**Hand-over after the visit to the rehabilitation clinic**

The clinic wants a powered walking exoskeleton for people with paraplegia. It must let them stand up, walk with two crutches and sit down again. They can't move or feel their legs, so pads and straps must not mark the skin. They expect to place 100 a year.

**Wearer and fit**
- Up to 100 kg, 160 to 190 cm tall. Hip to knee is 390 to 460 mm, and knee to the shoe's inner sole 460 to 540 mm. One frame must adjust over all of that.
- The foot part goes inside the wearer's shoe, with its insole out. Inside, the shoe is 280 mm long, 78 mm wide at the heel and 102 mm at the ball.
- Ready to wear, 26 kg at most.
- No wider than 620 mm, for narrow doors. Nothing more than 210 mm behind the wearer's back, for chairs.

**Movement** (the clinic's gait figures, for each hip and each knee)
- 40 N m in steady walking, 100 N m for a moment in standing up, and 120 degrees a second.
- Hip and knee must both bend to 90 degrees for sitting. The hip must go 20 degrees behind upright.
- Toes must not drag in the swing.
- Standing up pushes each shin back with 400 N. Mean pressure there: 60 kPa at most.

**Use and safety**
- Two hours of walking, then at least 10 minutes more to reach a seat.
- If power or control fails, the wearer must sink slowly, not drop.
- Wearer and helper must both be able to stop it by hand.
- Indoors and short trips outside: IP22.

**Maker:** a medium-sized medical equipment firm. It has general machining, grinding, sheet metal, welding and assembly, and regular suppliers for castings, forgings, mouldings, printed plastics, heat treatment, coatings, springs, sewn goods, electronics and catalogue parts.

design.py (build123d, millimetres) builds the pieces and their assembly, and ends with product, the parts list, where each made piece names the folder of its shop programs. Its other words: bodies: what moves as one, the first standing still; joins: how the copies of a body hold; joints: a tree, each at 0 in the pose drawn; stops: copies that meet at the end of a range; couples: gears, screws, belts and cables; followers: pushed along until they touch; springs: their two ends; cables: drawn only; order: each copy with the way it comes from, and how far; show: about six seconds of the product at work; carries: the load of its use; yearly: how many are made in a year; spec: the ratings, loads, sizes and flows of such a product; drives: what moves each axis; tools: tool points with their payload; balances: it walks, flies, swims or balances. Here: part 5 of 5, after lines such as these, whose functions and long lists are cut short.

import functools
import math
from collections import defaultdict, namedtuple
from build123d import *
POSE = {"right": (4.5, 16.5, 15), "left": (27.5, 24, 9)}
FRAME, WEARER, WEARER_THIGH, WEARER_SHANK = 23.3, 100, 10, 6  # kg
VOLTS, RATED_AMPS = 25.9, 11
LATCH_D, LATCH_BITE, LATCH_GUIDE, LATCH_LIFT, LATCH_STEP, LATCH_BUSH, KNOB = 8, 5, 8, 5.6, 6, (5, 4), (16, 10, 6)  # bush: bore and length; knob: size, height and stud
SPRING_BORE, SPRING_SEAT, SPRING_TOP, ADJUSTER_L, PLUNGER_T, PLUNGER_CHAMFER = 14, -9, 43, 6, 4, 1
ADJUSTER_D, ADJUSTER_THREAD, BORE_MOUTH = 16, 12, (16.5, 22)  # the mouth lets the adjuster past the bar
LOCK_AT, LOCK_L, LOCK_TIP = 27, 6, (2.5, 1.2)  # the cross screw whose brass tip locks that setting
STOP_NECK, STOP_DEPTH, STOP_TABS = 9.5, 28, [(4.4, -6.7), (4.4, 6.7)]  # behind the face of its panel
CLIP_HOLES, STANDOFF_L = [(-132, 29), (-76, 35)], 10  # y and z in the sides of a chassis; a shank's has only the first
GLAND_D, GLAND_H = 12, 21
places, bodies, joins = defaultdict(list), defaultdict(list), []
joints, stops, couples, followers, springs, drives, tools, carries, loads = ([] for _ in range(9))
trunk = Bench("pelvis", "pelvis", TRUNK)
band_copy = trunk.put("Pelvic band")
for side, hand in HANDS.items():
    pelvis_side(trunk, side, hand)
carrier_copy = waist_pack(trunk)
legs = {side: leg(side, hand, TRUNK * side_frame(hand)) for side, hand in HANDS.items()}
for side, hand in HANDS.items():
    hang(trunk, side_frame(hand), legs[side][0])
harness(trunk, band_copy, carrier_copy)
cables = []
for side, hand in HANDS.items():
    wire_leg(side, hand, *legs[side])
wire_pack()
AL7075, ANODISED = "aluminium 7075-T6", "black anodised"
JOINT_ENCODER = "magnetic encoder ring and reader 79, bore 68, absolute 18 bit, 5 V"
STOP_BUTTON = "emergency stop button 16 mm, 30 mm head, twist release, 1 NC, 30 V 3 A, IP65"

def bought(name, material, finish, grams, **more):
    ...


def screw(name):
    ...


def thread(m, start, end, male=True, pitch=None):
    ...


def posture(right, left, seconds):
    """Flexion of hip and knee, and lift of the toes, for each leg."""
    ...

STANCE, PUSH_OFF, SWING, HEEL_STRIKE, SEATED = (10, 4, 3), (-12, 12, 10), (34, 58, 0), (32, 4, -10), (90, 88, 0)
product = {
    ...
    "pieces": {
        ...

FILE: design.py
        "Spacer ring": bought("spacer sleeve 10 x 12.8 x 2, steel", "steel", "steel", 0.8),
        "Pulley washer": bought("large washer 4.3 x 14 x 1, steel", "steel", "zinc steel", 1.1),
        "Wave washer": bought("wave spring washer for a 696 bearing, 12 x 14.8 x 0.15", "spring steel", "steel", 0.1, flexible=True),
        "Shim ring": bought("shim ring for the outer ring of a 696 bearing, 12 x 14.8 x 0.5, steel", "steel", "steel", 0.2),
        "O-ring": {"bought": "ORING 66x1"},
        "Joint encoder track": bought(JOINT_ENCODER, "steel with a magnetised face", "steel", 22),
        "Joint encoder reader": bought(JOINT_ENCODER, "FR4", "green", 2),
        "Motor encoder": bought("on-axis magnetic encoder module 32 x 16, absolute 14 bit, SPI, 3.3 V", "FR4", "green", 2),
        "Encoder magnet": bought("disc magnet 4 x 2, neodymium N35H, diametrically magnetised", "neodymium", "nickel", 0.2),
        "Hub dowel": {"bought": "ISO2338 4x10"},
        "Retainer dowel": {"bought": "ISO2338 3x8"},
        "Stop pin": bought("hardened locating pin 8 m6 x 11.5 with collar 10, steel", "hardened steel", "blackened steel", 4.6),
        "Insert": {"bought": "INSERT M3x4"},
        "Cable bush": bought("slit rubber bend protection sleeve, hole 12, cable 6", "rubber", "black rubber", 1.3),
        "Cable clip": bought("nylon P-clip for 6 mm cable, 10 wide, M3, black", "PA6", "black plastic", 0.6),
        "Standoff": bought("hexagon standoff M3 x 10, male-female, steel", "steel", "zinc steel", 1.9, threads=[thread(3, 0, -6), thread(3, STANDOFF_L, STANDOFF_L - 6, False)]),
        "Cable gland": bought("cable gland M12 x 1.5, nylon, IP68, for cables of 3 to 6.5", "PA6", "black plastic", 3, threads=[thread(GLAND_D, 0, -8, pitch=1.5)]),
        "Gland nut": bought("locknut M12 x 1.5 for a cable gland, 17 across, 5 thick", "PA6", "black plastic", 0.8, threads=[thread(GLAND_D, 0, 5, False, 1.5)]),
        "Screw seal": {"bought": "ORING 6x1.5"},
        "Pack seal": bought("closed-cell foam sealing cord 1.6, EPDM, joined into a ring", "foam", "black rubber", 1),
        "Vent membrane": bought("self-adhesive ePTFE vent membrane 80 x 36, for air and sound, IP67", "ePTFE on polyester fleece", "black fabric", 0.4),
        "Switch boot": bought("self-adhesive splash cover for a 21 x 15 rocker", "silicone", "clear", 1),
        "Socket cap": bought("tethered sealing cap for a 5.5 x 2.1 socket", "rubber", "black rubber", 0.6),
        "Lead seal": bought("neutral-cure silicone sealant, oil-resistant, 0.5 ml", "silicone", "grey rubber", 0.5),
        "Buckle": bought("flat side-release buckle for 38 mm webbing, acetal", "acetal (POM)", "black plastic", 12),
        "Knee buckle": bought("flat side-release buckle for 25 mm webbing, acetal", "acetal (POM)", "black plastic", 7),
        "Slide buckle": bought("tri-glide slide 38 mm, acetal, black", "acetal (POM)", "black plastic", 4),
        "Hinge pin": bought("hardened dowel pin 6 m6 x 40, steel, ISO 8734", "hardened steel, 60 HRC", "ground steel", 8.9),
        "Latch bush": bought("oiled sintered bronze bush 5 x 8 x 4", "bronze", "bronze", 0.9),
        "Latch knob": bought("pull knob 16 x 10 with stud M3 x 6", "aluminium", ANODISED, 3, threads=[thread(3, 0, -KNOB[2])]),
        "Spindle": {"bought": "ISO4017 M6x80"},  # threaded up to its head
        "Spindle nut": {"bought": "ISO4032 M6"},
        "Ankle bush": bought("steel-backed PTFE fabric bush 12 x 14 x 4.5, 180 MPa dynamic", "steel with a PTFE fabric lining", "steel", 1.3),
        "Thrust washer": bought("steel-backed PTFE composite thrust washer 12 x 24 x 1.5", "steel with a bronze and PTFE lining", "bronze", 3.8),
        "Ankle washer": bought("large washer 5.3 x 15 x 1, steel", "steel", "blackened steel", 1.2),
        "Stop screw": screw("ISO4026 M10x20"),
        "Lock screw": bought("set screw with brass tip M4 x 6, socket 2", "steel and brass", "blackened steel", 0.4, threads=[thread(4, LOCK_L, LOCK_TIP[1])]),
        "Spring adjuster": bought("headless spring plug M16 x 6, hexagon socket, with locking patch", "steel", "blackened steel", 7, threads=[thread(ADJUSTER_D, 0, -ADJUSTER_L)]),
        "Rivet": bought("solid rivet 4 x 10, copper, flat head 8 x 1", "copper", "copper", 1.5, set=True),
        "Main battery": bought("lithium-ion battery pack 25.9 V 10 Ah, 30 A, with protection board, thermistor and fuse", "cells in shrink film", "blue plastic", 1400),
        "Reserve battery": bought("lithium-ion battery pack 25.9 V 2 Ah, 30 A, high-drain cells, with protection board, thermistor and fuse", "cells in shrink film", "blue plastic", 370),
        "Tilt sensor": bought("tilt sensor module, 6-axis, with three key inputs, potted, 5 V, with four-core lead", "potted electronics", "black plastic", 4),
        "Keypad": bought("self-adhesive membrane keypad 18 x 30, three keys, 5 V, with tail", "polyester", "dark grey plastic", 1),
        "Power switch": {"bought": "SWITCH rocker"},
        "Charging socket": {"bought": "JACK 5.5x2.1"},
        "Socket nut": bought("panel nut M8 x 1, 11 across, 2 thick", "brass", "nickel", 1, threads=[thread(8, 0, 2, False, 1)]),
        "Stop button": bought(STOP_BUTTON, "PA6", "red plastic", 13, threads=[thread(16, -0.5, -STOP_NECK, pitch=1)]),
        "Stop contacts": bought(STOP_BUTTON, "PA6", "black plastic", 7),
        "Stop button nut": bought("panel nut M16 x 1, 19 across, 4 thick", "plastic", "black plastic", 1, threads=[thread(16, 0, 4, False, 1)]),
        "Cap screw M3x8": screw("ISO4762 M3x8"),
        "Cap screw M4x14": screw("ISO4762 M4x14"),
        "Cap screw M4x20": screw("ISO4762 M4x20"),
        "Cap screw M5x10": screw("ISO4762 M5x10"),
        "Cap screw M5x12": screw("ISO4762 M5x12"),
        "Cap screw M5x16": screw("ISO4762 M5x16"),
        "Cap screw M5x20": screw("ISO4762 M5x20"),
        "Cap screw M6x14": screw("ISO4762 M6x14"),
        "Cap screw M6x20": screw("ISO4762 M6x20"),
        "Button screw M2.5x4": screw("ISO7380 M2.5x4"),
        "Button screw M2.5x5": screw("ISO7380 M2.5x5"),
        "Button screw M3x6": screw("ISO7380 M3x6"),
        "Button screw M3x8": screw("ISO7380 M3x8"),
        "Button screw M4x8": screw("ISO7380 M4x8"),
        "Button screw M5x8": screw("ISO7380 M5x8"),
        "Countersunk screw M3x8": screw("ISO10642 M3x8"),
        "Countersunk screw M3x10": screw("ISO10642 M3x10"),
        "Countersunk screw M4x12": screw("ISO10642 M4x12"),
        "Countersunk screw M5x16": screw("ISO10642 M5x16"),
    },
    "bodies": dict(bodies),
    "joins": joins,
    "joints": joints,
    "stops": stops,
    "couples": couples,
    "followers": followers,
    "springs": springs,
    "drives": drives,
    "tools": tools,
    "carries": carries,
    "balances": True,
    # Rails: the drives' 25.9 V (21 to 29.4), 30 A, from the main battery or from the reserve; the logic supply, from the reserve only when the main battery is flat; 5 V 1 A and 3.3 V on each board.
    # Main board: a 30 A fuse and a relay from each battery to the drives' rail, which is pre-charged before a relay closes, watched, and clamped by a brake chopper and a suppressor diode; the coils run through
    # the power switch and the stop button, which has a two-core lead of its own from the left upright. A 3 A fuse from each battery to controller, CAN, radio for the wrist unit, buzzer and charging socket;
    # tilt sensor and keypad by one lead. All boards have a conformal coat.
    # Each leg: a 15 A fuse, a power cable (2 x 2.5 mm2, XT30) and a bus cable (CAN, 5 wires with the logic supply) to the thigh's board, and a link cable with the same cores on to the shank's.
    # A bridge gives 11 A rated and 30 A peak to its motor's three leads, but draws from the rail only what the power takes: standing up in 2.5 s is 7 A a leg, and the controller keeps each leg under 15 A.
    # Each joint board reads its motor encoder (3.3 V, seven-way JST GH) and its joint encoder (5 V, six-way JST GH) by their own leads, which can't be swapped.
    # A relay on each joint board loads the windings with 0.39 ohm, through three diodes, whenever its coil is dead (stop button, power switch, fuse, cable or fault), and takes the gate drivers' 12 V away:
    # the knee then yields at 30 degrees a second under 47 N m and at 65 under 123, and the wearer sinks as in sitting down.
    # The leg cables are thin-wall wires in a braided sleeve, made up and tested beforehand: their plugs pass the ports one after another. The plugs aren't drawn
    "cables": cables,
    "order": trunk.steps,
    "show": [posture(PUSH_OFF, STANCE, 0.6), posture(SWING, STANCE, 0.7), posture(HEEL_STRIKE, PUSH_OFF, 0.7), posture(STANCE, SWING, 0.7), posture(PUSH_OFF, HEEL_STRIKE, 0.7),
             posture(STANCE, STANCE, 0.6), posture(SEATED, SEATED, 1.3), posture(POSE["right"], POSE["left"], 1.3)],
    "spec": {"grams": round(1000 * FRAME), "volts": VOLTS, "run_hours": 2, "ip": 22, "loads": loads},
}
